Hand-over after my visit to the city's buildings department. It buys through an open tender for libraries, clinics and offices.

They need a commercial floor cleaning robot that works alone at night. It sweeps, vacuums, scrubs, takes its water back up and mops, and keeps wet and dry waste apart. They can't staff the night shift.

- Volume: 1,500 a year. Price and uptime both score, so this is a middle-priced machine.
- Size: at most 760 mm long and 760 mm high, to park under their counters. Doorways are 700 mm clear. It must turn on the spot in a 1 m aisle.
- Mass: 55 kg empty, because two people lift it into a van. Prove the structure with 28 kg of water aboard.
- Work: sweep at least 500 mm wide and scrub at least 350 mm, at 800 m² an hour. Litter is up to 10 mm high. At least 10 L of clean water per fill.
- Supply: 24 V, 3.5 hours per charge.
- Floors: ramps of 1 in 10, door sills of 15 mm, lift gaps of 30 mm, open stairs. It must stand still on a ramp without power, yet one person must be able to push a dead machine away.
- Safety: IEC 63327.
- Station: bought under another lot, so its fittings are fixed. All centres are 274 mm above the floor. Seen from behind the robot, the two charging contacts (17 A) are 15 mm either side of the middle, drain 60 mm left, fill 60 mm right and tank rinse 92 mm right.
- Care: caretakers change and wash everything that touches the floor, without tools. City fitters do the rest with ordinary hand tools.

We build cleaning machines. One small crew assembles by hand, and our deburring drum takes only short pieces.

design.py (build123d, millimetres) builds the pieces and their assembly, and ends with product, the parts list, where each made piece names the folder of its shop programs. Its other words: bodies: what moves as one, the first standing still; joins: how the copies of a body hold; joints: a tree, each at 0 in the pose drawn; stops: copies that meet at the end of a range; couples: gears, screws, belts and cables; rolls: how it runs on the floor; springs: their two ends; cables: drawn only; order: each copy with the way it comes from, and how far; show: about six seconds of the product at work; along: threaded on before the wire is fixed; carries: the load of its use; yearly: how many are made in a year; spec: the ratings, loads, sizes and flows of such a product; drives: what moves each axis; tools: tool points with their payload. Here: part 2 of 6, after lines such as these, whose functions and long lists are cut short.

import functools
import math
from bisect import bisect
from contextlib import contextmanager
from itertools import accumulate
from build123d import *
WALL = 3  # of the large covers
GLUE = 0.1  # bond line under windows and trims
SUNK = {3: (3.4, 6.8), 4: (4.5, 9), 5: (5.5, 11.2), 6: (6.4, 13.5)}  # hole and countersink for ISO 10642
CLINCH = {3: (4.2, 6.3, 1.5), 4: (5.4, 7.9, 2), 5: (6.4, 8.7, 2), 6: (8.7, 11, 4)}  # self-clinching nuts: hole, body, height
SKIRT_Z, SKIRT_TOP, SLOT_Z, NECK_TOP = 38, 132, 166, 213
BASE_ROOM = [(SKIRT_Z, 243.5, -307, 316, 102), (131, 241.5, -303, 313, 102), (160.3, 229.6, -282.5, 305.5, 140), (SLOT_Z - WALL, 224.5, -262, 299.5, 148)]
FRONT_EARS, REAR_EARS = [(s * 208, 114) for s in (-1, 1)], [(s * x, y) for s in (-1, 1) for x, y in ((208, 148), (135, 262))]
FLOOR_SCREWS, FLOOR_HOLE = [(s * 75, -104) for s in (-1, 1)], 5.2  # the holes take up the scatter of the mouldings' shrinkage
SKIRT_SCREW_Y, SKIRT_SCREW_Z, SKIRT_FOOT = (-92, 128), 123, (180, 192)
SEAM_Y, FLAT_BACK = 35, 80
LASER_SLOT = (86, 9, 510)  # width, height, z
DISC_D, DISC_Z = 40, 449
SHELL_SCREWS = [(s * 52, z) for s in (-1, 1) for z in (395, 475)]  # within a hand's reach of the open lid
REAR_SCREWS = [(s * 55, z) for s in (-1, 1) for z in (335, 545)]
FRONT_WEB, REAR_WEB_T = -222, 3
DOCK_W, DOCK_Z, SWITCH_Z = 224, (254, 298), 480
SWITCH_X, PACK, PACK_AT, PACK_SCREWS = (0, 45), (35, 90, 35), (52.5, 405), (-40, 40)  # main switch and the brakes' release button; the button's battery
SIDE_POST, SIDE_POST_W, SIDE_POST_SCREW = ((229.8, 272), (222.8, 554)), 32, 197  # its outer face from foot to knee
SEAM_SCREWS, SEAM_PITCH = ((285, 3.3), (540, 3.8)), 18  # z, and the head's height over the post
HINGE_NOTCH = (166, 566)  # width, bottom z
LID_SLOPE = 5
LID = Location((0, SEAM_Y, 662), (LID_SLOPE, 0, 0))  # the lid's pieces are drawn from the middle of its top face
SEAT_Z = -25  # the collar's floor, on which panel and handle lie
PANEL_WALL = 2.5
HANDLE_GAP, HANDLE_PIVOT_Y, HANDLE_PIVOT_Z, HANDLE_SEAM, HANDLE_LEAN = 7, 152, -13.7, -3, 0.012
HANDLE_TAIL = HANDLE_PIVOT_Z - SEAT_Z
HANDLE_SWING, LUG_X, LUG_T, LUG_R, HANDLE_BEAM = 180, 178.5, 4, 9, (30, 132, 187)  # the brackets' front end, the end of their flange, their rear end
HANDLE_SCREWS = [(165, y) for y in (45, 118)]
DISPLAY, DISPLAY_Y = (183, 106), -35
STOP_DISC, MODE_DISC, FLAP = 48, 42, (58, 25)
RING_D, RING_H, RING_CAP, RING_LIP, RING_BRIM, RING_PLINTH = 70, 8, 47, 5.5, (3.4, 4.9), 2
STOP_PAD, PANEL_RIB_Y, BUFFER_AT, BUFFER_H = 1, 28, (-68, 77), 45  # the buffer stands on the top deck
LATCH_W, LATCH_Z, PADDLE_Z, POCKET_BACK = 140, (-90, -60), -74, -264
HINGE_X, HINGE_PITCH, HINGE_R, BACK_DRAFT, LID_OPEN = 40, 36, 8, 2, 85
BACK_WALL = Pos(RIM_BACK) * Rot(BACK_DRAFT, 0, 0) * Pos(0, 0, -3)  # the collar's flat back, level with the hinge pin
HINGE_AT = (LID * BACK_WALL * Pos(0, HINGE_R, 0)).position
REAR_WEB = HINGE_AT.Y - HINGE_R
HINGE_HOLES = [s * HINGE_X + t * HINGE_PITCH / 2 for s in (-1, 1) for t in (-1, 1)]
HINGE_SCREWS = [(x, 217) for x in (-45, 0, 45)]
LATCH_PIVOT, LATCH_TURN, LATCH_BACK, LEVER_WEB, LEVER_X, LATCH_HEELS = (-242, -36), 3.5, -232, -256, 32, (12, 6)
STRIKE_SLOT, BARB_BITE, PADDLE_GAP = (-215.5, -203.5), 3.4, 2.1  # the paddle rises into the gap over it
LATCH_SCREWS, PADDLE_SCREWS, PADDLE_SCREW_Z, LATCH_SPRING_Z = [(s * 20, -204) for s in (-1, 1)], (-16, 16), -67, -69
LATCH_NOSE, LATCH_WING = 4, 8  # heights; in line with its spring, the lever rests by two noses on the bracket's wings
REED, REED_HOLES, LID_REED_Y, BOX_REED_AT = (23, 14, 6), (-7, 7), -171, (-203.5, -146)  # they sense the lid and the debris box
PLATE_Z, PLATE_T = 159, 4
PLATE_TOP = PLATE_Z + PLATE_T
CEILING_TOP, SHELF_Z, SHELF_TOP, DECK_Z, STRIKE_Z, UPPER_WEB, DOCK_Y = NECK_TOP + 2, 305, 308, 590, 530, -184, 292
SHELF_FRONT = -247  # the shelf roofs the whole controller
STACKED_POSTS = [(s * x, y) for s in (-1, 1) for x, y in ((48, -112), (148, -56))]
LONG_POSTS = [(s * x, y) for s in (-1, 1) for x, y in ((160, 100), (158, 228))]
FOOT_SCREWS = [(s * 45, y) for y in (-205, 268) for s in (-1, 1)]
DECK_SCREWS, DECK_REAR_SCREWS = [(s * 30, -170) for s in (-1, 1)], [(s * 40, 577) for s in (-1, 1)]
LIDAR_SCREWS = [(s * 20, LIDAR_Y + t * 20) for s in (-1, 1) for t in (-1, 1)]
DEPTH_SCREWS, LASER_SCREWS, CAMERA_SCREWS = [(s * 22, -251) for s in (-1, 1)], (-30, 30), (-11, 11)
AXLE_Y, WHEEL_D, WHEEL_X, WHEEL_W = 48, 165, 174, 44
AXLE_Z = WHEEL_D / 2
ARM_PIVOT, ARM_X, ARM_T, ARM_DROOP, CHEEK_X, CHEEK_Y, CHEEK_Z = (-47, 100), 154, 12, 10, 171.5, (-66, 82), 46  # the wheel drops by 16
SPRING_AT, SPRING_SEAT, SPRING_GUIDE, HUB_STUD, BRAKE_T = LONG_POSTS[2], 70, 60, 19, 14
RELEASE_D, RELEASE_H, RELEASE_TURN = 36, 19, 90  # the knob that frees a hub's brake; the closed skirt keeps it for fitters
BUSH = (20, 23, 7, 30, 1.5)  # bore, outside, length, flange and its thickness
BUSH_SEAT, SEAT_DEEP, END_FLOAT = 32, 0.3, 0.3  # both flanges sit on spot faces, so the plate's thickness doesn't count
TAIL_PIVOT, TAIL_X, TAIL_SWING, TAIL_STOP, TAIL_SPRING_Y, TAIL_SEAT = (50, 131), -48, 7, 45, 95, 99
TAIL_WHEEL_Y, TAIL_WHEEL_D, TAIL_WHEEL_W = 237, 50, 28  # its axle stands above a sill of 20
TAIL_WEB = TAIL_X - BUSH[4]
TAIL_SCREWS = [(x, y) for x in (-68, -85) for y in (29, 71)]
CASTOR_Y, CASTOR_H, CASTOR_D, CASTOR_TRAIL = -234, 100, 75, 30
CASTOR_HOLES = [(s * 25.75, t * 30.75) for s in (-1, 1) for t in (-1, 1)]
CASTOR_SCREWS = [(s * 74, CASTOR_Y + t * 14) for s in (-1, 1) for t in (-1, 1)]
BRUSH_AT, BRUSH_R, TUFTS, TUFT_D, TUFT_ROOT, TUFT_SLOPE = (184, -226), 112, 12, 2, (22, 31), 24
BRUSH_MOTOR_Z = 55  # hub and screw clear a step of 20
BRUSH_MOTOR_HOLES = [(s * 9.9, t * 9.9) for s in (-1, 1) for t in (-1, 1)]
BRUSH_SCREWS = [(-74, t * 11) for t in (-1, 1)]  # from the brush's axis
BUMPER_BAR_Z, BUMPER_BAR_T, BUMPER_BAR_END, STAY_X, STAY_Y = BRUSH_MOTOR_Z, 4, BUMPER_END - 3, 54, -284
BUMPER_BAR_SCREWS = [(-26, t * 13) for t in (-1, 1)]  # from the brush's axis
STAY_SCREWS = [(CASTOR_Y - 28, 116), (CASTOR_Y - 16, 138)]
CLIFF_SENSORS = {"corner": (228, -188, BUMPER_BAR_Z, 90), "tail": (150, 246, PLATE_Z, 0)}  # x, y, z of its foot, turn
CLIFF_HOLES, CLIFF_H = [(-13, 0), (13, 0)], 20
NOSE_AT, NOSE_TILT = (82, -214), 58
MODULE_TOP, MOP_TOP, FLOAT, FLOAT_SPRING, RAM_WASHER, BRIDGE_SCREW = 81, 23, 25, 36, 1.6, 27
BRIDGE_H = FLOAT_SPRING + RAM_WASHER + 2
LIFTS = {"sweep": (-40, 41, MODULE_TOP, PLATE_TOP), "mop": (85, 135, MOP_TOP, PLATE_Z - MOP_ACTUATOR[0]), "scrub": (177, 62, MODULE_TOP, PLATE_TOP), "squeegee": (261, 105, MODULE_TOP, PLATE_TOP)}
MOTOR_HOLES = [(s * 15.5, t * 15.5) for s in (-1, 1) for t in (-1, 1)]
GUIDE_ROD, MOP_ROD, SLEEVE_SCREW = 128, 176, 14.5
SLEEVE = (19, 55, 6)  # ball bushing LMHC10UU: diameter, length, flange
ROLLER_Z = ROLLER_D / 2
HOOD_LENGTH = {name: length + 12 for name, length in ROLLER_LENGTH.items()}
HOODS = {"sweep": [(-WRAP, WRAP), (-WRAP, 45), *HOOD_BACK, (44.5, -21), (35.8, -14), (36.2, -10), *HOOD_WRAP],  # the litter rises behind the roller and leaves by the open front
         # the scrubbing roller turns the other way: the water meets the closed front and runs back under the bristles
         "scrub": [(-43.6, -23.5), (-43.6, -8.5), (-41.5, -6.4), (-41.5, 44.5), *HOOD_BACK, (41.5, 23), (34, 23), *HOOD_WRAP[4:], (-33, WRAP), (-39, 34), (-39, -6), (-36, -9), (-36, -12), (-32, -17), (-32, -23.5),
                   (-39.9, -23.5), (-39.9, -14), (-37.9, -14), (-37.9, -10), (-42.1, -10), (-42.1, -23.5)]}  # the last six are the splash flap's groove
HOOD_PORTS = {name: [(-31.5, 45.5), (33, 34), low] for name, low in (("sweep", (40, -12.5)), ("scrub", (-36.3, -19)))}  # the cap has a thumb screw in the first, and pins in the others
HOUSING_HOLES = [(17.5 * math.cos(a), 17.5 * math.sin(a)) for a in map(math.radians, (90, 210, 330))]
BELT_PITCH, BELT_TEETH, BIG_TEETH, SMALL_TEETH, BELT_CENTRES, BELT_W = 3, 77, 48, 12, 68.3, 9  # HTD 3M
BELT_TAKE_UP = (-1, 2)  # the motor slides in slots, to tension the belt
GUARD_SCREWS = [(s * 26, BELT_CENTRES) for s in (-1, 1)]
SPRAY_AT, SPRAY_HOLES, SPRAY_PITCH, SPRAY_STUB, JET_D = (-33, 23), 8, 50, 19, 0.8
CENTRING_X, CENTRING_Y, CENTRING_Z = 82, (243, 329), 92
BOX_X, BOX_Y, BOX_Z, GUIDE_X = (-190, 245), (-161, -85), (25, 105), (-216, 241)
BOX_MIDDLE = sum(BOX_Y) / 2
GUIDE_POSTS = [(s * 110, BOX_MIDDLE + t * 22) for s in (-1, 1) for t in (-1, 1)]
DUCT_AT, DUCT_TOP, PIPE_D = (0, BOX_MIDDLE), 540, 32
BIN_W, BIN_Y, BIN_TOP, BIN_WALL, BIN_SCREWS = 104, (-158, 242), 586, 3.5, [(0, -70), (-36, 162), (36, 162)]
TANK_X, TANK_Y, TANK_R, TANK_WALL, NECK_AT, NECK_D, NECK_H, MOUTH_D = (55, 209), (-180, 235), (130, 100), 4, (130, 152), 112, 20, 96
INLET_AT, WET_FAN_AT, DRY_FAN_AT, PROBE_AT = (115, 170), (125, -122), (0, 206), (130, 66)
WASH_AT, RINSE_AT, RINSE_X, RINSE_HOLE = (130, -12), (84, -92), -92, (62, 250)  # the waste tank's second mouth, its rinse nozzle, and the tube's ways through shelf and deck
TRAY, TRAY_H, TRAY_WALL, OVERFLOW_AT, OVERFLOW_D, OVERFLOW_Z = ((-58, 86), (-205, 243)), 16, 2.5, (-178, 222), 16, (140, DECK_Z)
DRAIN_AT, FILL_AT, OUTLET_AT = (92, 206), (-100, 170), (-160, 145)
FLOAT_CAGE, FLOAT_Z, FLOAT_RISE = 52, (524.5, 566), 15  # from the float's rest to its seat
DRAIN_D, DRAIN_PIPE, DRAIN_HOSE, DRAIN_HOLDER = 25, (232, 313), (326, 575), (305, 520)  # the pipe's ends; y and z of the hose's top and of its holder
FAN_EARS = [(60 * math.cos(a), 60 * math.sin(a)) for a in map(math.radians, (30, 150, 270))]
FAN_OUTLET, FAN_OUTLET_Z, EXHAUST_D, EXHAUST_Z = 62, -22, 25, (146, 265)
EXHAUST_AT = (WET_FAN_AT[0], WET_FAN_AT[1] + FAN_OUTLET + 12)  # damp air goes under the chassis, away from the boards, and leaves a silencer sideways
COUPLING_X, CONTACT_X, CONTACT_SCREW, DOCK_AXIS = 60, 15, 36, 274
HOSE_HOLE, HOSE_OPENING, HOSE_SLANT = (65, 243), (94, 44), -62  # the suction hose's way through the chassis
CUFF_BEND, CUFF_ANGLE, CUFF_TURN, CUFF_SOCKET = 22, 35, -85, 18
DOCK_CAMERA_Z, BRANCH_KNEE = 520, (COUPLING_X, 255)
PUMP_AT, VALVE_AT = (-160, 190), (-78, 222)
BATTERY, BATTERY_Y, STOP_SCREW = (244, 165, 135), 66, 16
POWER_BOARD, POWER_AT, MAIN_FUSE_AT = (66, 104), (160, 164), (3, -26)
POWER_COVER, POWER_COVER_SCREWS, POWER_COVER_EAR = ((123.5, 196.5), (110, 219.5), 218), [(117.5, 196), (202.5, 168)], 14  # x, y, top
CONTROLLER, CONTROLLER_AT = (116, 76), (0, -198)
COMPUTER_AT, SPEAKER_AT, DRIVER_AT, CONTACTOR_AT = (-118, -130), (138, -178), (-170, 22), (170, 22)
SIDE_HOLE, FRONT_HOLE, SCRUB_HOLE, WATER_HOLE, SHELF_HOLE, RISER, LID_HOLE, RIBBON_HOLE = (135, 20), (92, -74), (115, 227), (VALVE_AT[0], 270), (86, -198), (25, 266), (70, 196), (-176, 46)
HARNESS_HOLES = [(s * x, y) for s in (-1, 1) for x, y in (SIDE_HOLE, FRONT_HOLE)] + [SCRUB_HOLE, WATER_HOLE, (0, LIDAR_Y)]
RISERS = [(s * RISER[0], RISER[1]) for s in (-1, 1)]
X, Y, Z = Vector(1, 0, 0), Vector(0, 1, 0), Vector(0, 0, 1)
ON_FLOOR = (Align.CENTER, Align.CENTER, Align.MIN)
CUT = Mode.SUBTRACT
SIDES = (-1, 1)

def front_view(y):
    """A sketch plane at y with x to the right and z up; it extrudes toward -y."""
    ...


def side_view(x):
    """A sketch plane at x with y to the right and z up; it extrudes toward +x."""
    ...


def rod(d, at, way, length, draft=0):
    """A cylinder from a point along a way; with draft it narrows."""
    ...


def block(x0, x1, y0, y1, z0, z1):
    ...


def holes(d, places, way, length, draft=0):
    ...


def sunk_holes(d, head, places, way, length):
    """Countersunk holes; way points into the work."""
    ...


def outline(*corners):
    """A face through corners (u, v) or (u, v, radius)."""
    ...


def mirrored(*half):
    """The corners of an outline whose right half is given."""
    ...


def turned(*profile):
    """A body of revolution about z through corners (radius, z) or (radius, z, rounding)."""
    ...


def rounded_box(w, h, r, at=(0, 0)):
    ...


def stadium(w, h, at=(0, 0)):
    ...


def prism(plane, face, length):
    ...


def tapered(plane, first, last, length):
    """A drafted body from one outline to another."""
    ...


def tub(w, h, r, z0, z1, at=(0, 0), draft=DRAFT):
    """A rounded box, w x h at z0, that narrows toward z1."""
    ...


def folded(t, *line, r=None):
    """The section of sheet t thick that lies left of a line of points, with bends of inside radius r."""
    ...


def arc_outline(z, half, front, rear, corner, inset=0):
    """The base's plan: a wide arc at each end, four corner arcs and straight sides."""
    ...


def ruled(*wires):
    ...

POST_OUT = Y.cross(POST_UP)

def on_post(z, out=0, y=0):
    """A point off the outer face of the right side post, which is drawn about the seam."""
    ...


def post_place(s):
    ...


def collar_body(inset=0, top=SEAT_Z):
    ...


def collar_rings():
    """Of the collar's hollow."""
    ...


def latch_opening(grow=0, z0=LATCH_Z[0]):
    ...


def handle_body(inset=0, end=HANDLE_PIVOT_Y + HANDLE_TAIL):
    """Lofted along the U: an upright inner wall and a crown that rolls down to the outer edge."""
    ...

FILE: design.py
def handle_heel(inset=0):
    """All behind the round on which the tails turn; with an inset, all behind their hollow, which is open below."""
    r, a = HANDLE_TAIL - 0.4 - inset, math.radians(85)
    rim, far = lambda t: (r * math.cos(t), r * math.sin(t)), r / math.sin(a) + 20 / math.tan(a)
    low, below = (0, [(r + 0.3, -16)]) if inset else (-a, [(-20, -far), (-20, -16)])
    edges = [Edge.make_three_point_arc(rim(a), rim((a + low) / 2), rim(low)), *Wire.make_polygon([rim(low), *below, (16, -16), (16, 16), (-20, 16), (-20, far), rim(a)], close=False).edges()]
    return prism(side_view(-230), Pos(HANDLE_PIVOT_Y, HANDLE_PIVOT_Z) * Face(Wire(edges)), 460)


def handle_moulding():
    y, r = HANDLE_PIVOT_Y, HANDLE_TAIL
    with BuildPart() as handle:
        add(handle_body())
        add(handle_heel(), mode=CUT)
        add(handle_body(PANEL_WALL, y + r + 2) - handle_heel(PANEL_WALL), mode=CUT)
        add(block(-230, 230, HANDLE_SEAM - 0.4, HANDLE_SEAM + 0.4, -16, 0) - handle_body(0.5, y), mode=CUT)  # seam of the grip
    return handle.part


def make_handle():
    with BuildPart() as handle:
        add(handle_moulding())
        holes(8.2, [(-210, HANDLE_PIVOT_Y, HANDLE_PIVOT_Z)], X, 420)
    return handle.part


def handle_bracket(s):
    """A beam under the collar's floor. Its lug carries the handle's pin, and its tail backs the floor where the opened handle bears."""
    (front, end, rear), y, r, top = HANDLE_BEAM, HANDLE_PIVOT_Y, LUG_R, SEAT_Z - WALL
    x, bend, crown = LUG_X + LUG_T, top - 2 * LUG_T, HANDLE_PIVOT_Z + r
    web = outline((front, bend), (front, top - 18, 4), (y, top - 24, 30), (rear, top - 14, 4), (rear, top, 2),
                  (y + r, top), (y + r, crown, r - 0.5), (y - r, crown, r - 0.5), (y - r, bend - 2, 3), (end, bend - 2), (end, bend))
    with BuildPart() as bracket:
        add(prism(side_view(LUG_X), web, LUG_T))
        add(prism(front_view(end), folded(LUG_T, (x, bend - 1), (x, top), (HANDLE_SCREWS[0][0] - 8, top)), end - front))
        holes(8, [(LUG_X, y, HANDLE_PIVOT_Z)], X, LUG_T)
        holes(4.5, [(*at, top) for at in HANDLE_SCREWS], -Z, LUG_T)
        if s < 0:
            mirror(about=Plane.YZ, mode=Mode.REPLACE)
    return bracket.part


def make_handle_bracket_left():
    return handle_bracket(-1)


def make_handle_bracket_right():
    return handle_bracket(1)


def make_display_glass():
    with BuildPart() as glass:
        with BuildSketch(Plane.XY.offset(-1.1)):
            RectangleRounded(*DISPLAY, 3)
        extrude(amount=1.1)
    return glass.part


def make_light_ring():
    r, cap, lip = RING_D / 2, RING_CAP / 2, RING_LIP
    with BuildPart() as ring:
        add(turned((r - 4.2, -2), (r - 4.15, RING_PLINTH), (r - 0.1, RING_PLINTH), (r - 0.2, 3.8, 1), (cap + 3.5, RING_H, 1), (cap + 0.55, RING_H), (cap + 0.5, lip), (cap + 2.1, lip), (r - 6.3, 3.5), (r - 6.1, -2)))
    return ring.part


def make_ring_cap():
    """The start key: its brim is caught under the light ring and its stem is glued onto the plunger of the ring board's switch."""
    cap, (low, high), under = RING_CAP / 2, RING_BRIM, RING_H - 2
    with BuildPart() as key:
        add(turned((0, RING_H), (cap - 3.4, RING_H), (cap - 3, RING_H - 0.5), (cap - 2.6, RING_H), (cap - 0.05, RING_H, 0.6), (cap, high), (cap + 1.5, high), (cap + 1.55, low), (cap - 1.9, low), (cap - 2, under),
                   (3, under), (2.8, -5), (1.82, -5), (1.8, -2), (1.4, -2), (1.3, under), (0, under)))
    return key.part


def make_port_flap():
    with BuildPart() as flap:
        add(prism(Plane.XY.offset(-1.2), rounded_box(*FLAP, 9), 1.2))
        add(tub(30.2, 12.2, 3, -1.2, -4.5))
        add(tub(26.6, 8.6, 1.5, -4.5, -1.2), mode=CUT)
    return flap.part


def make_stop_disc():
    with BuildPart() as disc:
        with BuildSketch():
            Circle(STOP_DISC / 2)
            Circle(8.1, mode=CUT)
        extrude(amount=1)
    return disc.part


def make_paddle():
    with BuildPart() as paddle:
        face = latch_opening(-0.8, PADDLE_Z + PADDLE_GAP - 0.8).moved(Pos(0, 0, 0.8 - PADDLE_GAP))
        add((face & collar_body().moved(Pos(0, 0.4, 0))) - collar_body().moved(Pos(0, 2.9, 0)))
        add([rod(5.8, (x, LEVER_WEB - 2, PADDLE_SCREW_Z), -Y, 20, -0.7) & collar_body().moved(Pos(0, 2, 0)) for x in PADDLE_SCREWS])
        holes(2.3, [(x, LEVER_WEB - 2, PADDLE_SCREW_Z) for x in PADDLE_SCREWS], -Y, 13, 0.5)
    return paddle.part


def pocket_shape(inset=0):
    w, h, at = LATCH_W + 5 - 2 * inset, 44 - 2 * inset, (0, LATCH_Z[0] + 20)
    pocket = tapered(front_view(POCKET_BACK + 2 - inset), rounded_box(w, h, 6 - inset, at), rounded_box(w + 1, h + 1, 6.5 - inset, at), 28)
    return pocket.fillet(3 - inset, pocket.faces().sort_by(Axis.Y)[-1].edges())


def make_latch_pocket():
    """The finger grip under the paddle, glued behind the collar's opening."""
    with BuildPart() as pocket:
        add(pocket_shape() & ruled(*collar_rings()).moved(Pos(0, GLUE, 0)))
        add([pocket_shape(2), block(-100, 100, -300, -200, PADDLE_Z, 0)], mode=CUT)
    return pocket.part


def make_latch_bracket():
    y, z = LATCH_PIVOT
    top, x = SEAT_Z - WALL, LEVER_X + 2.5
    with BuildPart() as bracket:
        add(prism(side_view(-28), folded(2, (LATCH_SCREWS[0][1] + 7, top), (LATCH_BACK, top), (LATCH_BACK, LATCH_SPRING_Z - LATCH_WING / 2)), 56))
        add(prism(Plane.XY.offset(z - 6), folded(2, (x, y - 7), (x, LATCH_BACK + 2), (-x, LATCH_BACK + 2), (-x, y - 7)), 11))
        add(block(-LEVER_X, LEVER_X, LATCH_BACK, LATCH_BACK + 2, LATCH_SPRING_Z - LATCH_WING / 2, LATCH_SPRING_Z + LATCH_WING / 2))
        holes(4.5, [(u, v, top - 3) for u, v in LATCH_SCREWS], Z, 4)
        holes(4.05, [(-40, y, z)], X, 80)
        holes(3, [(0, LATCH_BACK, LATCH_SPRING_Z)], Y, 2)  # for the spring's hook
    return bracket.part


def make_latch_lever():
    """Lifting the paddle swings its two barbs forward, out from under the front upright's step, until its front heels meet the collar's floor;
    the same pull then raises the lid. The barbs lie plumb under the pivot, so a pull on the lid alone doesn't open them."""
    (y, z), (front, rear), a = LATCH_PIVOT, LATCH_HEELS, math.radians(LATCH_TURN)
    top, edge = SEAT_Z - WALL, STRIKE_SLOT[1]
    heel = z + (top - z - front * math.sin(a)) / math.cos(a)
    (root_y, root_z), (tip_y, tip_z) = [tuple((LID.inverse() * Pos(0, at, STRIKE_Z - 1.2)).position)[1:] for at in (edge - 1.4, edge + BARB_BITE)]
    nose = [(LATCH_BACK, LATCH_SPRING_Z + s * LATCH_NOSE / 2) for s in (1, -1)]
    cheek = outline((y - front, heel), (y + rear, heel), (y + rear, z - 8), *nose, (y - 4, -76), (root_y, root_z + 8), (root_y, root_z), (tip_y, tip_z), (tip_y, tip_z - 1), (root_y - 1, root_z - 10), (root_y - 3, root_z - 10),
                    (root_y - 4, root_z), (y - front + 1, -76), (y - front + 1, -54))
    with BuildPart() as lever:
        add(prism(Plane.XY.offset(-73), folded(2, (-LEVER_X, y - front + 2), (-LEVER_X, LEVER_WEB - 2), (LEVER_X, LEVER_WEB - 2), (LEVER_X, y - front + 2)), 18))
        add([prism(side_view(x), cheek, 2) for x in (-LEVER_X, LEVER_X - 2)])
        holes(4.2, [(-40, y, z)], X, 80)
        holes(3.2, [(x, LEVER_WEB - 3, PADDLE_SCREW_Z) for x in PADDLE_SCREWS], Y, 4)
        holes(3, [(0, LEVER_WEB - 3, LATCH_SPRING_Z)], Y, 4)  # for the spring's hook
    return lever.part


def grooved_pin(d, head, grip, groove, slot, tip):
    """A headed pin with an E-clip's groove; its head bears on z = 0."""
    r = d / 2
    with BuildPart() as pin:
        add(turned((0, -PIN_HEAD), (head / 2, -PIN_HEAD), (head / 2, 0), (r, 0), (r, grip), (groove / 2, grip), (groove / 2, grip + slot), (r, grip + slot), (r, grip + tip - 0.4), (r - 0.4, grip + tip), (0, grip + tip)))
    return pin.part


PIN_HEAD = 2
LATCH_PIN, HANDLE_PIN = (3.95, 7, 4.7, 3.2, 0.65, 2.6), (8.04, 11, 7.8, 6, 0.75, 2.6)


def make_latch_pin():
    return grooved_pin(*LATCH_PIN)


def make_handle_pin():
    return grooved_pin(*HANDLE_PIN)


def make_hinge_angle():
    """It ties the collar's back wall to its floor, behind the hinges and the ears that stop the open lid."""
    half, top = FLAT_BACK - 1, SEAT_Z - WALL
    low = (BACK_WALL * Pos(0, -WALL, HINGE_PITCH / 2 - 13)).position
    corner = low.Y - (top - low.Z) * math.tan(math.radians(BACK_DRAFT))
    with BuildPart() as angle:
        add(prism(side_view(-half), folded(3, (low.Y, low.Z), (corner, top), (HINGE_SCREWS[0][1] - 9, top)), 2 * half))
        add([BACK_WALL * rod(CLINCH[6][0], (x, 0, HINGE_PITCH / 2), -Y, 7) for x in HINGE_HOLES], mode=CUT)
        holes(4.5, [(x, y, top) for x, y in HINGE_SCREWS], -Z, 3)
    return angle.part


def hinge_leaf(side, low, high):
    """A leaf of a friction hinge 60 x 60: the pin is the x axis, the leaf's back lies at y = -8 and it points to z times side."""
    with BuildPart() as leaf:
        add(prism(front_view(-1), rounded_box(60, 21.7, 2, (0, side * 19.15)), 7))
        add([block(low, high, -HINGE_R, -1, *sorted((0, side * 9))), rod(2 * HINGE_R, (low, 0, 0), X, high - low)])
        if side < 0:
            add(rod(8, (high, 0, 0), X, 22))
        else:
            holes(8.04, [(low, 0, 0)], X, high - low)
        sunk_holes(*SUNK[6], [(s * HINGE_PITCH / 2, -1, side * HINGE_PITCH / 2) for s in SIDES], -Y, 8)
    return leaf.part


# ---------------------------------------------------------------- frame

def corners(size, at, edge=5):
    """The four screw places of a board or box."""
    return [(at[0] + s * (size[0] / 2 - edge), at[1] + t * (size[1] / 2 - edge)) for s in SIDES for t in SIDES]


def around(at, offsets):
    return [(at[0] + u, at[1] + v) for u, v in offsets]


def brush_place(s):
    return Location((s * BRUSH_AT[0], BRUSH_AT[1], 0), (0, 0, 90 - 90 * s))


def sleeve_screws(name):
    y, x, *_ = LIFTS[name]
    return [(s * x, y + t * SLEEVE_SCREW) for s in SIDES for t in SIDES]


def spots(frames, offsets):
    return [tuple((frame * Pos(*at)).position)[:2] for frame in frames for at in offsets]


def cliff_places(name):
    """Their z points down."""
    x, y, z, turn = CLIFF_SENSORS[name]
    return [Pos(s * x, y, z) * Rot(0, 0, turn) * Rot(0, 180, 0) for s in SIDES]


def swing_slot(pivot, way, swing, d):
    """Its ends stop a shaft that swings about the pivot."""
    low, high = [Vector(*pivot) + way.rotate(Axis.Z, angle) for angle in (0, swing)]
    return Pos((low + high) / 2) * Rot(0, 0, math.degrees(math.atan2(*tuple(high - low)[1::-1]))) * stadium((high - low).length + d + 0.04, 1.07 * d)


# Places of the stop brackets, whose y points away from what they hold, and of the blowers
BATTERY_STOPS = [Pos(0, BATTERY_Y, PLATE_TOP) * Rot(0, 0, turn) * Pos(u, size / 2 + 0.5) for turn, size, row in ((0, BATTERY[1], (-95, 95)), (180, BATTERY[1], (-95, 95)), (90, BATTERY[0], [-20]), (-90, BATTERY[0], [20])) for u in row]
TANK_STOPS = [Pos(s * (TANK_X[1] - r), y - math.copysign(r, y), SHELF_TOP) * Rot(0, 0, -s * turn) * Pos(0, r + 1) for s in SIDES for y, r, turn in zip(TANK_Y, TANK_R, (150, 12))]
BOX_STOP = Pos(BOX_X[0], BOX_MIDDLE, BOX_Z[1] + 0.6) * Rot(0, 0, 90) * Rot(0, 180, 0)
LID_REED, BOX_REED = Pos(0, LID_REED_Y, DECK_Z + 2), Pos(*BOX_REED_AT, BOX_Z[1] + 0.6) * Rot(0, 180, 0)
REED_SCREWS = [(x, 0) for x in REED_HOLES]
HOSE_PLACE, CUFF_WAY = Location((*HOSE_HOLE, PLATE_Z), (0, 0, HOSE_SLANT)), Z.rotate(Axis.Y, CUFF_ANGLE).rotate(Axis.Z, CUFF_TURN)
NOSE_PLACES = [Pos(*at, CEILING_TOP) for at in mirrored(NOSE_AT)]
FANS = [Location((*at, SHELF_Z), (0, 0, turn)) for at, turn in ((WET_FAN_AT, 90), (DRY_FAN_AT, 180))]
BRUSH_PLATE_SCREWS = [(s * (BRUSH_AT[0] + u), BRUSH_AT[1] + v) for s in SIDES for u, v in BRUSH_SCREWS]
SKIRT_BRACKETS = [Location((0, y, 0), (0, 0, 90 - 90 * s)) for s in SIDES for y in SKIRT_SCREW_Y]
SKIRT_FEET = spots(SKIRT_BRACKETS, [(x, 0) for x in SKIRT_FOOT])
PUMP_SCREWS, VALVE_SCREWS = around(PUMP_AT, [(-24, 0), (24, 0)]), around(VALVE_AT, [(-20, 0), (20, 0)])
COMPUTER_SCREWS, DRIVER_SCREWS, CONTACTOR_SCREWS = corners((108, 116), COMPUTER_AT), around(DRIVER_AT, [(0, -56), (0, 56)]), around(CONTACTOR_AT, [(0, -28), (0, 28)])
SHELF_STUDS, TAIL_SPRING_AT = spots(FANS, FAN_EARS) + DRIVER_SCREWS + CONTACTOR_SCREWS, (TAIL_X + ARM_T / 2, TAIL_SPRING_Y)
ARM_WAY = Vector(AXLE_Y - ARM_PIVOT[0], AXLE_Z - ARM_PIVOT[1])


def make_chassis_plate():
    y0, y1 = CHEEK_Y
    bend = CHEEK_X - 2 * PLATE_T
    cheek = outline((y0, PLATE_Z - 5), (y0, 78, 12), (AXLE_Y - 34, CHEEK_Z, 20), (y1, CHEEK_Z, 20), (y1, PLATE_Z - 5))
    slot = swing_slot(ARM_PIVOT, ARM_WAY, -ARM_DROOP, 20)
    with BuildPart() as plate:
        add(prism(Plane.XY.offset(PLATE_Z), outline(*mirrored((80, -258), (148, -232), (205, -170), (218, -110), (218, y0 - 4, 5), (bend - 4, y0 - 4), (bend - 4, y0), (bend, y0), (bend, y1), (bend - 4, y1), (bend - 4, y1 + 4),
                                                              (CHEEK_X + 1, y1 + 4), (CHEEK_X + 1, 107), (218, 107, 5), (218, 150), (203, 219), (150, 268), (80, 292))), PLATE_T))
        add(prism(front_view(y1), folded(PLATE_T, (CHEEK_X, PLATE_Z - 6), (CHEEK_X, PLATE_TOP), (-CHEEK_X, PLATE_TOP), (-CHEEK_X, PLATE_Z - 6)), y1 - y0))
        add([prism(side_view(x), cheek - slot, PLATE_T) for x in (-CHEEK_X, CHEEK_X - PLATE_T)])  # the slot's ends stop the wheel's shaft
        holes(12.2, [(-200, *ARM_PIVOT)], X, 400)
        lifts = [(0, y) for name, (y, *_) in LIFTS.items() if name != "mop"]
        for d, places in ((20, lifts), (3.4, [p for at in lifts for p in around(at, MOTOR_HOLES)] + LIDAR_SCREWS), (SLEEVE[0] + 0.2, [(s * x, y) for y, x, *_ in LIFTS.values() for s in SIDES]),
                          (PIPE_D + 2, [DUCT_AT]), (EXHAUST_D + 1, [EXHAUST_AT]), (20, HARNESS_HOLES + [OVERFLOW_AT]), (3, corners(POWER_BOARD, POWER_AT)),
                          (4, [p for name in LIFTS for p in sleeve_screws(name)] + FRONT_EARS + REAR_EARS + FLOOR_SCREWS + PUMP_SCREWS + VALVE_SCREWS + POWER_COVER_SCREWS + SKIRT_FEET),
                          (4, spots(BATTERY_STOPS, [(0, STOP_SCREW)]) + spots(cliff_places("tail"), CLIFF_HOLES)),
                          (5.5, STACKED_POSTS), (6.6, LONG_POSTS)):
            holes(d, [(x, y, PLATE_Z) for x, y in places], Z, PLATE_T)
        sunk_holes(*SUNK[3], [(x, y, PLATE_TOP) for x, y in around((0, LIFTS["mop"][0]), MOTOR_HOLES) + DEPTH_SCREWS], -Z, PLATE_T)
        sunk_holes(*SUNK[5], [(x, y, PLATE_TOP) for x, y in CASTOR_SCREWS + BRUSH_PLATE_SCREWS + TAIL_SCREWS + GUIDE_POSTS], -Z, PLATE_T)
        sunk_holes(*SUNK[6], [(*TAIL_SPRING_AT, PLATE_TOP)], -Z, PLATE_T)  # its nut centres the tail's spring
        add(HOSE_PLACE * prism(Plane.XY, stadium(*HOSE_OPENING), PLATE_T), mode=CUT)  # for the suction hose
        add([prism(Plane.XY.offset(PLATE_Z), rounded_box(w, h, 10, at), PLATE_T) for w, h, at in ((100, 46, (45, 22)), (60, 60, (68, 100)))], mode=CUT)  # lightening
    return plate.part


def make_castor_bracket():
    low, high = CASTOR_H, PLATE_Z - 4
    with BuildPart() as bracket:
        add(prism(front_view(40), folded(4, (-84, high), (-STAY_X, high), (-STAY_X, low), (STAY_X, low), (STAY_X, high), (84, high)), 80))
        holes(8.5, [(x, y, low) for x, y in CASTOR_HOLES], Z, 4)
        holes(5.5, [(x, y - CASTOR_Y, PLATE_Z) for x, y in CASTOR_SCREWS], -Z, 4)
        holes(5, [(-STAY_X, y - CASTOR_Y, z) for y, z in STAY_SCREWS], X, 2 * STAY_X)
    return bracket.part

def make_brush_bracket():
    low, high = BRUSH_MOTOR_Z - 3, PLATE_Z - 3
    with BuildPart() as bracket:
        add(prism(front_view(20), folded(3, (-84, high), (-40, high), (-40, low), (20, low)), 40))
        holes(22.2, [(0, 0, low)], Z, 3)
        holes(3.4, [(x, y, low) for x, y in BRUSH_MOTOR_HOLES], Z, 3)
        holes(5.5, [(x, y, low) for x, y in BUMPER_BAR_SCREWS], Z, 3)
        holes(5.5, [(x, y, PLATE_Z) for x, y in BRUSH_SCREWS], -Z, 3)
    return bracket.part


def make_bumper_bar():
    """It lies just behind the skirt, and leads a blow on the bumper into the brushes' and the castor's brackets."""
    (x, y), z, t = BRUSH_AT, BUMPER_BAR_Z, BUMPER_BAR_T
    low, high = BASE_ROOM[:2]
    skirt = [a + (b - a) * (z + t - low[0]) / (high[0] - low[0]) for a, b in zip(low[1:], high[1:])]
    behind = mirrored((300, 400), (300, BUMPER_BAR_END), (x + 32, BUMPER_BAR_END, 4), (x + 19, y + 26, 10), (x + 19, y - 19, 18), (x - 19, y - 19, 18), (x - 19, y + 20, 3), (x - 33, y + 20, 3),
                      (x - 33, y - 32, 8), (STAY_X + 20, STAY_Y + 10, 6), (STAY_X + 10, STAY_Y, 4))
    with BuildPart() as bar:
        add(prism(Plane.XY.offset(z), Face(arc_outline(0, *skirt, 0.5)), t))
        add(prism(Plane.XY.offset(z), outline(*behind), t), mode=CUT)
        holes(2 * (CASTOR_TRAIL + CASTOR_D / 2 - 1), [(0, CASTOR_Y, z)], Z, t)  # the castor swings in it
        holes(5, [(*at, z) for at in spots(map(brush_place, SIDES), BUMPER_BAR_SCREWS)], Z, t)
        holes(4, [(*at, z) for at in spots(cliff_places("corner"), CLIFF_HOLES)], Z, t)
    return bar.part


def make_bumper_stay():
    """Drawn flat: x runs rearward, y up. Its fork takes the bumper bar."""
    y, low, high, front = STAY_Y, BUMPER_BAR_Z - 0.1, BUMPER_BAR_Z + BUMPER_BAR_T + 0.1, STAY_SCREWS[0][0] - 10
    with BuildPart() as stay:
        with BuildSketch():
            add(outline((front, 146, 5), (front, 110, 20), (y - 12, high + 8, 3), (y - 12, high), (y, high), (y, low), (y - 12, low), (y - 12, low - 6, 2), (y + 7, low - 6, 3), (y + 7, high, 6), (front + 32, 108, 8), (front + 32, 146, 5)))
            with Locations(STAY_SCREWS):
                Circle(2.75, mode=CUT)
        extrude(amount=4)
    return stay.part


def tapped_end(z, way):
    """The corners of an M5 hole in the end of a turned piece, from the axis outward; way points into the metal."""
    return [(0, z + way * 17.3), (2.1, z + way * 16), (2.1, z + way * 12), (2.5, z + way * 12), (2.5, z + way * 0.3), (2.8, z)]


POST_H = SHELF_Z - PLATE_TOP
POST = [(0, -13), (2.4, -13), (3, -12.4), (3, -2), (2.3, -2), (2.3, 0), (6.5, 0), (7, 0.5), (7, POST_H - 0.5), (6.5, POST_H)]


def make_long_post():
    with BuildPart() as post:
        add(turned(*POST, *tapped_end(POST_H, -1)[::-1]))
        holes(5, [(-7, 0, POST_H / 2)], X, 14)  # for a tommy bar
    return post.part


def make_electronics_plate():
    """It is the ceiling of the lidar slot too."""
    with BuildPart() as plate:
        add(prism(Plane.XY.offset(NECK_TOP), outline((218, -36, 4), (212, -110, 150), (165, -228, 110), (0, -256, 400), (-165, -228, 110), (-212, -110, 150), (-218, -36, 4), (-128, -36, 4), (-128, -68, 8), (140, -68, 8), (140, -36, 4)), 2))
        for d, places in ((5.5, STACKED_POSTS), (PIPE_D + 2, [DUCT_AT]), (CLINCH[3][0], corners(CONTROLLER, CONTROLLER_AT) + COMPUTER_SCREWS),
                          (4.5, around(SPEAKER_AT, [(8 * u, 8 * v) for u in (-1, 0, 1) for v in (-1, 0, 1)])),
                          (CLINCH[4][0], spots(NOSE_PLACES, CLIFF_HOLES))):
            holes(d, [(x, y, NECK_TOP) for x, y in places], Z, 2)
        add([place * prism(Plane.XY, rounded_box(14, 40, 2, (0, -31)), -2) for place in NOSE_PLACES], mode=CUT)  # the nose sensors look through these notches
    return plate.part


def make_tank_shelf():
    bend, half = DOCK_Y - 6, DOCK_W / 2 + 2
    tab = folded(3, *[(on_post(z).X - 2 / POST_OUT.X, z) for z in (SIDE_POST[0][1] + 2, SHELF_TOP)], (206, SHELF_TOP))
    with BuildPart() as shelf:
        add(prism(Plane.XY.offset(SHELF_Z), outline(*mirrored((70, SHELF_FRONT, 20), (170, -195, 40), (208, -90, 40), (208, 170, 40), (190, 230, 20), (165, 255, 20), (half + 6, bend - 3), (half, bend - 3), (half, bend))), 3))
        add(prism(side_view(-half), folded(3, (DOCK_Y, DOCK_Z[0] - 4), (DOCK_Y, SHELF_TOP), (bend - 2, SHELF_TOP)), 2 * half))  # the dock's face
        for s in SIDES:  # tabs for the side posts
            add(post_place(s) * prism(front_view(SIDE_POST_W / 2), tab, SIDE_POST_W))
            add([post_place(s) * rod(CLINCH[3][0], on_post(SEAM_SCREWS[0][0], 0, t * SEAM_PITCH / 2), -POST_OUT, 6) for t in SIDES], mode=CUT)
        for d, places in ((50, [DUCT_AT, INLET_AT, WET_FAN_AT, DRY_FAN_AT]), (44, [DRAIN_AT, FILL_AT, OUTLET_AT]), (20, [SHELF_HOLE]),
                          (12, RISERS + [(RINSE_X, RINSE_HOLE[1])]), (OVERFLOW_D + 1, [OVERFLOW_AT]), (CLINCH[5][0], FOOT_SCREWS),
                          (4, SHELF_STUDS), (CLINCH[4][0], BIN_SCREWS + spots(TANK_STOPS, [(0, STOP_SCREW)]))):
            holes(d, [(x, y, SHELF_Z) for x, y in places], Z, 3)
        sunk_holes(*SUNK[5], [(x, y, SHELF_TOP) for x, y in STACKED_POSTS + LONG_POSTS], -Z, 3)
        add(prism(Plane.XY.offset(SHELF_Z), rounded_box(BATTERY[0] + 8, BATTERY[1] + 7, 4, (0, BATTERY_Y)), 3), mode=CUT)  # the battery comes out through it
        holes(20.2, [(x, DOCK_Y, DOCK_AXIS) for x in (RINSE_X, -COUPLING_X, COUPLING_X)], -Y, 3)
        holes(4.5, [(s * CONTACT_SCREW, DOCK_Y, DOCK_AXIS) for s in SIDES], -Y, 3)
        holes(DRAIN_D + 0.6, [(DRAIN_AT[0], DOCK_Y, DOCK_AXIS)], -Y, 3)
        add(prism(front_view(DOCK_Y), stadium(2 * CONTACT_X + 20, 20, (0, DOCK_AXIS)), 3), mode=CUT)
    return shelf.part


def make_front_upright():
    with BuildPart() as upright:
        add(prism(side_view(-65), folded(2, (-163, DECK_Z), (UPPER_WEB, DECK_Z), (UPPER_WEB, STRIKE_Z + 2), (FRONT_WEB, STRIKE_Z + 2), (FRONT_WEB, SHELF_TOP), (-196, SHELF_TOP)), 130))
        add([block(x, x + 22, UPPER_WEB - 1, -160, DECK_Z - 6, DECK_Z + 1) for x in (-70, 48)], mode=CUT)  # room for the tanks
        add([prism(Plane.XY.offset(STRIKE_Z), rounded_box(6, STRIKE_SLOT[1] - STRIKE_SLOT[0], 1, (s * (LEVER_X - 1), sum(STRIKE_SLOT) / 2)), 2) for s in SIDES], mode=CUT)  # for the latch's barbs
        holes(5.5, [(x, y, SHELF_TOP) for x, y in FOOT_SCREWS[:2]], Z, 2)
        holes(CLINCH[4][0], [(x, y, DECK_Z - 2) for x, y in DECK_SCREWS], Z, 2)
        holes(3, on(DECK_Z - 2, spots([LID_REED], REED_SCREWS)), Z, 2)
        holes(4.5, [(x, FRONT_WEB, z) for x, z in SHELL_SCREWS], Y, 2)
        holes(3.4, [(x, FRONT_WEB, LASER_SLOT[2]) for x in LASER_SCREWS] + [(x, FRONT_WEB, DISC_Z) for x in CAMERA_SCREWS], Y, 2)
        holes(10, [(0, FRONT_WEB, z) for z in (LASER_SLOT[2], DISC_Z)], Y, 2)
        add(prism(front_view(FRONT_WEB + 2), rounded_box(70, 85, 12, (0, 378)), 2), mode=CUT)
    return upright.part


def make_rear_upright():
    """Its ears stop the open lid."""
    t, x, top = REAR_WEB_T, 78, HINGE_AT.Z - HINGE_R - 1
    tilt = math.radians(90 - LID_OPEN + LID_SLOPE + BACK_DRAFT)
    stop = lambda y: HINGE_AT.Z + HINGE_R / math.cos(tilt) + (y - HINGE_AT.Y) * math.tan(tilt)
    y0, y1, low = REAR_WEB + 4, HINGE_AT.Y + 30, HINGE_NOTCH[1] + 18
    ear = outline((y0, low), (y1, low + 24, 6), (y1, stop(y1), 2), (HINGE_AT.Y + 4, stop(HINGE_AT.Y + 4), 2), (HINGE_AT.Y + 2, top), (y0, top))
    with BuildPart() as upright:
        add(prism(side_view(8 - x), folded(t, (258, SHELF_TOP), (REAR_WEB, SHELF_TOP), (REAR_WEB, top)), 2 * x - 16))
        add(prism(Plane.XY.offset(low), folded(t, (-x, y0 + 1), (-x, REAR_WEB - t), (x, REAR_WEB - t), (x, y0 + 1)), top - low))
        add([prism(side_view(u), ear, t) for u in (-x, x - t)])
        holes(5.5, [(u, v, SHELF_TOP) for u, v in FOOT_SCREWS[2:]], Z, t)
        holes(12, [(u, v, SHELF_TOP) for u, v in RISERS], Z, t)
        holes(CLINCH[4][0], [(u, REAR_WEB, z) for u, z in REAR_SCREWS], -Y, t)
        holes(4.5, [(u, REAR_WEB, z) for u, z in DECK_REAR_SCREWS], -Y, t)
        holes(CLINCH[6][0], [(u, REAR_WEB, HINGE_AT.Z - HINGE_PITCH / 2) for u in HINGE_HOLES], -Y, t)
        holes(19.2, [(u, REAR_WEB, SWITCH_Z) for u in SWITCH_X], -Y, t)
        holes(3.4, [(PACK_AT[0], REAR_WEB, PACK_AT[1] + u) for u in PACK_SCREWS], -Y, t)
        holes(10.5, [(0, REAR_WEB, DOCK_CAMERA_Z)], -Y, t)
        holes(3.4, [(u, REAR_WEB, DOCK_CAMERA_Z) for u in CAMERA_SCREWS], -Y, t)
        add(prism(front_view(REAR_WEB), rounded_box(70, 96, 10, (0, 404)), t), mode=CUT)  # way to the exhaust slots
    return upright.part


def make_top_deck():
    back = REAR_WEB - REAR_WEB_T
    with BuildPart() as deck:
        add(prism(Plane.XY.offset(DECK_Z), outline(*mirrored((70, -181, 8), (150, -165, 40), (203, -80, 60), (206, 170, 50), (188, 236, 16), (150, 255, 30), (60, back - 8))), 2))
        add([prism(side_view(x - 11), folded(2, (back, DECK_Z - 22), (back, DECK_Z + 2), (back - 9, DECK_Z + 2)), 22) for x, _ in DECK_REAR_SCREWS])  # the tabs pass between the hinges' nuts
        add(prism(Plane.XY.offset(DECK_Z), rounded_box(BIN_W + 6, BIN_Y[1] - BIN_Y[0] + 6, 16, (0, sum(BIN_Y) / 2)), 2), mode=CUT)
        for d, places in ((NECK_D + 8, TANK_MOUTHS[-1] + TANK_MOUTHS[1]), (24, [*mirrored(PROBE_AT), RINSE_AT]), (OVERFLOW_D + 5, [OVERFLOW_AT]),
                          (4.5, DECK_SCREWS + [BUFFER_AT]), (3.4, spots([LID_REED], REED_SCREWS)), (12, RISERS + [RINSE_HOLE]),
                          (FLOAT_CAGE + 16, [WET_FAN_AT]), (CLINCH[4][0], [(s * SIDE_POST_SCREW, SEAM_Y) for s in SIDES])):
            holes(d, [(x, y, DECK_Z) for x, y in places], Z, 2)
        holes(CLINCH[4][0], [(x, back, z) for x, z in DECK_REAR_SCREWS], -Y, 2)
    return deck.part


def make_side_post():
    """It stands behind the seam of the grey shells, from the shelf to the deck; both shells are screwed to it."""
    top, (low, _), (high, _) = DECK_Z + 4, *SEAM_SCREWS
    with BuildPart() as post:
        add(prism(front_view(SIDE_POST_W / 2), folded(2, *SIDE_POST, (SIDE_POST_SCREW + 17, top), (SIDE_POST_SCREW - 8, top)), SIDE_POST_W))
        holes(4.5, [(SIDE_POST_SCREW, 0, top)], -Z, 2)
        for d, z in ((3.4, low), (3, high)):
            holes(d, [on_post(z, 1, t * SEAM_PITCH / 2) for t in SIDES], -POST_OUT, 4)
    return post.part


def make_stop_bracket():
    """It locates battery and tanks, and is the striker of the debris box's magnet."""
    with BuildPart() as bracket:
        add(prism(side_view(-12), folded(3, (0, 40), (0, 0), (STOP_SCREW + 8, 0)), 24))
        holes(4.5, [(0, STOP_SCREW, 0)], Z, 3)
    return bracket.part


# ---------------------------------------------------------------- running gear

def shaft_flats(d, across):
    return Face(Wire.make_circle(d / 2)) & rounded_box(2 * d, across, 1)


def spring_peg(u, v, w):
    return (u + w / 2, v), (u + w / 2, v + 10, 3), (u - w / 2, v + 10, 3), (u - w / 2, v)


def seated_arm(blank, pivot):
    with BuildPart() as arm:
        add(blank)
        holes(BUSH_SEAT, [(*pivot, z) for z in (0, ARM_T - SEAT_DEEP)], Z, SEAT_DEEP)
    return arm.part


def wheel_arm_blank():
    """Drawn flat, from its pivot: x runs rearward, y up."""
    axle, (sy, sz) = tuple(ARM_WAY)[:2], (SPRING_AT[1] - ARM_PIVOT[0], SPRING_SEAT - ARM_PIVOT[1])
    with BuildPart() as arm:
        with BuildSketch():
            add(outline((-19, 21, 17), (-19, -17, 17), (axle[0], axle[1] - 21, 40), (sy + 16, sz - 16, 6), (sy + 16, sz), *spring_peg(sy, sz, 10), (sy - 19, sz, 4), (axle[0] + 18, axle[1] + 19, 20)))
            Circle(BUSH[1] / 2, mode=CUT)
            add(Pos(*axle) * shaft_flats(16.2, 13.2), mode=CUT)
        extrude(amount=ARM_T)
    return arm.part


def make_wheel_arm():
    return seated_arm(wheel_arm_blank(), (0, 0))


def tail_arm_blank():
    """Drawn flat: x runs rearward, y up. It reaches over the scrubbing deck, and keeps the robot from tipping backward."""
    (y, z), u, v, wheel, axle = TAIL_PIVOT, TAIL_SPRING_Y, TAIL_SEAT, TAIL_WHEEL_Y, TAIL_WHEEL_D / 2
    with BuildPart() as arm:
        with BuildSketch():
            add(outline((y - 19, z + 19, 17), (y - 14, z - TAIL_STOP - 12, 12), (126, 78, 12), (133, 118, 4), (wheel - 13, 115, 4), (wheel - 13, axle - 10, 9), (wheel + 10, axle - 10, 9), (wheel + 10, axle + 8, 8), (wheel + 3, axle + 18, 10),
                        (wheel + 3, 129, 12), (u + 21, 144, 10), (u + 16, v, 2), *spring_peg(u, v, 9), (u - 17, v, 2), (y + 18, z + 19, 17)))
            with Locations(TAIL_PIVOT):
                Circle(BUSH[1] / 2, mode=CUT)
            with Locations((y, z - TAIL_STOP), (wheel, axle)):
                Circle(3, mode=CUT)
        extrude(amount=ARM_T)
    return arm.part


def make_tail_arm():
    return seated_arm(tail_arm_blank(), TAIL_PIVOT)


def make_tail_bracket():
    (y, z), x, low = TAIL_PIVOT, TAIL_WEB, PLATE_Z - 10
    web = outline((y - 30, low + 1), (y - 30, z - 15, 20), (y - 15, z - TAIL_STOP - 13, 8), (y + 21, z - TAIL_STOP - 13, 8), (y + 30, z - 15, 20), (y + 30, low + 1))
    with BuildPart() as bracket:
        add(prism(front_view(y + 30), folded(4, (x, low), (x, PLATE_Z), (TAIL_SCREWS[-1][0] - 10, PLATE_Z)), 60))
        add(prism(side_view(x - 4), web - swing_slot(TAIL_PIVOT, Vector(0, -TAIL_STOP), TAIL_SWING, 8), 4))
        holes(12.2, [(x, y, z)], -X, 4)
        holes(5.5, [(*at, PLATE_Z) for at in TAIL_SCREWS], -Z, 4)
    return bracket.part


def make_tail_wheel():
    """Two rows of free rollers let it run sideways when the robot turns."""
    r, w = TAIL_WHEEL_D / 2, TAIL_WHEEL_W
    with BuildPart() as wheel:
        add(turned((4.05, 0), (7, 0), (7, 2), (r, 2, 4), (r, 13, 4), (10, 13), (10, w - 13), (r, w - 13, 4), (r, w - 2, 4), (7, w - 2), (7, w), (4.05, w)))
    return wheel.part


PIN_GRIP, PIN_R = ARM_T + 2 * (BUSH[4] - SEAT_DEEP) + END_FLOAT, BUSH[0] / 2 - 0.02
ARM_PIN = [(0, -4), (14.5, -4), (15, -3.5), (15, 0), (PIN_R, 0), (PIN_R, PIN_GRIP), (4.7, PIN_GRIP), (4.7, PIN_GRIP + 3), (6, PIN_GRIP + 3), (6, PIN_GRIP + 19.8), (4.8, PIN_GRIP + 21), (0, PIN_GRIP + 21)]


def make_arm_pin():
    with BuildPart() as pin:
        add(turned(*ARM_PIN))
        add(prism(Plane.XY.offset(-4), hexagon(8), 6), mode=CUT)  # for a hexagon key
    return pin.part


def coil(outer, wire, length):
    with BuildPart() as spring:
        Cylinder(outer / 2, length, align=ON_FLOOR)
        Cylinder(outer / 2 - wire, length, align=ON_FLOOR, mode=CUT)
    return spring.part


# Springs: outside diameter, wire, fitted length, free length, coils. The robot stands level on the upper ends of the cheeks' slots,
# whichever tank is full. Where castor and tail bridge a mat's edge, a ramp's foot or a hollow, the springs press the wheels down after
# the floor: with 150 N each at first, and with 90 N after 16 mm. The tail's spring keeps the castor down on a slope, with both tanks full.
SPRINGS = {"wheel": (22, 2, PLATE_Z - SPRING_SEAT, 138, 13), "tail": (28, 4.8, PLATE_Z - TAIL_SEAT, 73, 7), "float": (15.3, 0.9, FLOAT_SPRING, 50, 6),
           "latch": (6, 0.7, LATCH_BACK - LEVER_WEB, 20, 11), "centring": (8, 0.9, CENTRING_Y[1] - CENTRING_Y[0] - 6, 60, 51)}


def make_wheel_spring():
    return coil(*SPRINGS["wheel"][:3])


def make_tail_spring():
    return coil(*SPRINGS["tail"][:3])


def make_float_spring():
    return coil(*SPRINGS["float"][:3])


def make_latch_spring():
    return coil(*SPRINGS["latch"][:3])


def make_centring_spring():
    return coil(*SPRINGS["centring"][:3])


def make_hub_stator():
    """Its axis is z, outward from the arm's outer face."""
    gap = WHEEL_X - ARM_X - ARM_T
    with BuildPart() as stator:
        add(turned((3.5, -ARM_T - HUB_STUD), (6, -ARM_T - HUB_STUD), (6, 0), (10, 0), (10, gap + 2), (56, gap + 2), (56, gap + 37 - BRAKE_T), (0, gap + 37 - BRAKE_T), (0, 4), (3.5, 4)))
        add(prism(Plane.XY.offset(0.5 - ARM_T), shaft_flats(16, 13), ARM_T - 0.5))
        holes(7, [(0, 0, -ARM_T)], Z, ARM_T)
    return stator.part


def make_hub_brake():
    """Springs close it on the rotor's cover whenever its coil is dead."""
    with BuildPart() as brake:
        add(rod(100, (0, 0, 37), -Z, BRAKE_T))
        holes(12.06, [(0, 0, 37)], -Z, 10)
    return brake.part


def make_hub_release():
    """It stands still in the middle of the hub. A quarter turn cams the brake off and rests in a detent; its switch then bars the drive."""
    with BuildPart() as knob:
        add([rod(12, (0, 0, 27.1), Z, WHEEL_W - 27.1), rod(RELEASE_D, (0, 0, WHEEL_W), Z, 4), tub(RELEASE_D - 1, 7, 3, WHEEL_W + 4, WHEEL_W + RELEASE_H)])
    return knob.part


def make_hub_rotor():
    with BuildPart() as rotor:
        add(turned((56.05, 1), (66, 1), (66, WHEEL_W - 2), (40, WHEEL_W - 1), (6.1, WHEEL_W - 1), (6.1, 37.1), (56.05, 37.1)))
    return rotor.part


def make_hub_tyre():
    r = WHEEL_D / 2
    with BuildPart() as tyre:
        add(turned((66, 0), (r, 0, 7), (r, WHEEL_W, 7), (66, WHEEL_W)))
        for z in (13, 29):  # water grooves
            add(turned((r - 2, z), (r + 1, z), (r + 1, z + 2), (r - 2, z + 2)), mode=CUT)
    return tyre.part


def make_castor_plate():
    with BuildPart() as plate:
        add([prism(Plane.XY.offset(-2.5), rounded_box(67, 77, 7), 2.5), rod(50, (0, 0, -2.5), -Z, 6), rod(12, (0, 0, -8), -Z, 5)])
        holes(8.2, [(x, y, -3) for x, y in CASTOR_HOLES], Z, 4)
    return plate.part


def make_castor_fork():
    axle = CASTOR_D / 2 - CASTOR_H
    leg = outline((-18, -13), (20, -13), (CASTOR_TRAIL + 12, axle - 11, 9), (CASTOR_TRAIL - 10, axle - 11, 9))
    with BuildPart() as fork:
        add([rod(50, (0, 0, -8.55), -Z, 6), rod(8, (-23, CASTOR_TRAIL, axle), X, 46), *[prism(side_view(x), leg, 2.5) for x in (-20.5, 18)]])
        holes(12.1, [(0, 0, -8)], -Z, 7)
    return fork.part


def make_castor_wheel():
    """Its tyre is wider than a lift's gap of 30."""
    with BuildPart() as wheel:
        add(turned((4.03, -17.9), (10, -17.9), (10, -8), (28, -8), (28, -16), (CASTOR_D / 2, -16, 3), (CASTOR_D / 2, 16, 3), (28, 16), (28, 8), (10, 8), (10, 17.9), (4.03, 17.9)))
    return wheel.part


# ---------------------------------------------------------------- side brushes

def hexagon(across):
    return Face(Wire.make_polygon([(across / math.sqrt(3) * math.cos(a), across / math.sqrt(3) * math.sin(a)) for a in map(math.radians, range(0, 360, 60))]))


def make_brush_motor():
    with BuildPart() as motor:
        add(turned((4.02, -2.5), (11, -2.5), (11, 0), (18, 0), (18, 34), (17.5, 34), (17.5, 68, 2), (0, 68), (0, 10), (4.02, 10)))
        holes(3, [(x, y, 0) for x, y in BRUSH_MOTOR_HOLES], Z, 7)
    return motor.part


def make_brush_shaft():
    with BuildPart() as shaft:
        add([rod(8, (0, 0, 9.9), -Z, 20), prism(Plane.XY.offset(-22), hexagon(8), 12)])
        holes(4, [(0, 0, -22)], Z, 10)
    return shaft.part


def tuft_place(k):
    """Its z runs out along the tuft, from the bottom of its socket."""
    return Rot(0, 0, 360 * k / TUFTS) * Location((TUFT_ROOT[0], 0, TUFT_ROOT[1]), (0, 90 + TUFT_SLOPE, 0))


def brush_hub_moulding():
    """A dish, open to the top: its rim is the hair guard, and the tufts sit in its ribs."""
    seat, low, rim = BRUSH_MOTOR_Z - 22, BRUSH_MOTOR_Z - 31, BRUSH_MOTOR_Z - 8
    with BuildPart() as hub:
        add(turned((2.2, seat - 2.5), (10.5, seat - 2.5), (11, low), (30, low, 2), (30.5, rim), (28.3, rim), (28, low + 2.5), (13.3, low + 2.5), (12.8, seat), (7.2, seat), (7, seat + 11), (2.2, seat + 11)))
        add(tapered(Plane.XY.offset(seat), hexagon(8.05), hexagon(8.3), 12), mode=CUT)
        for k in range(TUFTS):
            add(Rot(0, 0, 360 * k / TUFTS) * tub(12, 3.8, 1, low + 2, low + 11, (24, 0), 1))
    return hub.part


def make_brush_hub():
    with BuildPart() as hub:
        add(brush_hub_moulding())
        add([tuft_place(k) * rod(TUFT_D + 0.1, (0, 0, 0), Z, 12) for k in range(TUFTS)], mode=CUT)
    return hub.part


def make_tuft():
    """The floor bends it up by 9; its z runs out of the socket."""
    tip = Vector(TUFT_ROOT[1] - TUFT_D / 2, 0, BRUSH_R - TUFT_ROOT[0]).rotate(Axis.Y, -TUFT_SLOPE)
    with BuildPart() as tuft:
        with BuildLine():
            root = Line((0, 0, 0), (0, 0, 14))
            TangentArc(root @ 1, tip, tangent=Z)
        with BuildSketch():
            Circle(TUFT_D / 2)
        sweep()
    return tuft.part


# ---------------------------------------------------------------- lifts

def actuator_case(tall):
    with BuildPart() as case:
        add(prism(Plane.XY, outline(*mirrored((17, -21), (21, -17), (21, 17), (17, 21))), tall))
        holes(14.06, [(0, 0, 0)], Z, tall - 2)
        holes(3, [(x, y, z) for x, y in MOTOR_HOLES for z in (0, tall - 7)], Z, 7)
    return case.part


def actuator_ram(length):
    with BuildPart() as ram:
        Cylinder(7, length, align=ON_FLOOR)
        holes(6, [(0, 0, 0)], Z, 14)
    return ram.part


def make_lift_bridge():
    """It slides on the ram and hangs on the washer at the ram's end; the float spring stands inside it."""
    top = BRIDGE_H - 2
    with BuildPart() as bridge:
        add(prism(front_view(11), folded(2, (-34, 0), (-14, 0), (-14, top), (14, top), (14, 0), (34, 0)), 22))
        holes(14.4, [(0, 0, top)], Z, 2)
        holes(CLINCH[4][0], [(s * BRIDGE_SCREW, 0, 0) for s in SIDES], Z, 2)
    return bridge.part


def guide_rod(length):
    with BuildPart() as guide:
        add(turned(*tapped_end(0, 1), (5, 0), (5, length - 1), (4, length), (0, length)))
    return guide.part


def make_guide_rod():
    return guide_rod(GUIDE_ROD)


def make_mop_rod():
    return guide_rod(MOP_ROD)


def make_guide_sleeve():
    """Its balls let the module float, whatever the floor's drag."""
    d, length, flange = SLEEVE
    with BuildPart() as sleeve:
        add([rod(d, (0, 0, (flange - length) / 2), Z, length), prism(Plane.XY, Face(Wire.make_circle(20)) & rounded_box(25, 50, 1), flange)])
        holes(10.04, [(0, 0, (flange - length) / 2)], Z, length)
        holes(4.5, [(0, s * SLEEVE_SCREW, 0) for s in SIDES], Z, flange)
    return sleeve.part


# ---------------------------------------------------------------- roller decks

def hood(name):
    half, top = HOOD_LENGTH[name] / 2, MODULE_TOP - ROLLER_Z
    with BuildPart() as profile:
        add(prism(side_view(-half), outline(*HOODS[name]), 2 * half))
        for s in SIDES:
            holes(4, [(s * half, y, z) for y, z in HOOD_PORTS[name]], -s * X, 12)
            holes(3.3, [(s * half, y, z) for y, z in HOOD_PORTS[name][:3 if s < 0 else 1]], -s * X, 15)
            holes(4.5, [(s * BRIDGE_SCREW, 0, top)], -Z, 6)
            holes(5.5, [(s * LIFTS[name][1], 0, top)], -Z, 6)
        holes(5, [(0, 0, top)], -Z, 6)
    return profile.part


def make_sweep_hood():
    return hood("sweep")


def make_scrub_hood():
    return hood("scrub")


def deck_plate(crown):
    """Drawn flat, from the roller's axis: x runs rearward, y up; its outer face is z = 3 and crown is its top edge."""
    with BuildPart() as plate:
        add(prism(Plane.XY, outline((-41.5, -26, 4), (46, -26, 6), (46, 42, 6), *crown, (-41.5, 54, 6)), 3))
        holes(17, [(0, 0, 0)], Z, 3)
        holes(4.5, [(*at, 0) for at in HOOD_PORTS["sweep"] + HOOD_PORTS["scrub"][2:]], Z, 3)
        holes(8.2, [(*SPRAY_AT, 0)], Z, 3)
    return plate.part


def make_drive_plate():
    """It is the left end of its deck, so that its outer face is z = 0."""
    top, (less, more) = BELT_CENTRES + 24, BELT_TAKE_UP
    slot = lambda d, u, v: prism(Plane.XY, Pos(u, v + (less + more) / 2) * Rot(0, 0, 90) * stadium(d + more - less, d), 3)
    with BuildPart() as plate:
        add(deck_plate([(31, 52, 5), (31, top, 8), (-31, top, 8), (-31, 54, 3)]))
        add([slot(22.2, 0, BELT_CENTRES), *[slot(3.4, *at) for at in around((0, BELT_CENTRES), MOTOR_HOLES)]], mode=CUT)
        holes(3, [(*at, 0) for at in GUARD_SCREWS], Z, 3)
        sunk_holes(*SUNK[3], [(*at, 0) for at in HOUSING_HOLES], Z, 3)
    return plate.part


def make_cap_plate():
    with BuildPart() as plate:
        add(deck_plate([]))
        sunk_holes(*SUNK[3], [(*at, 3) for at in HOUSING_HOLES], -Z, 3)
    return plate.part
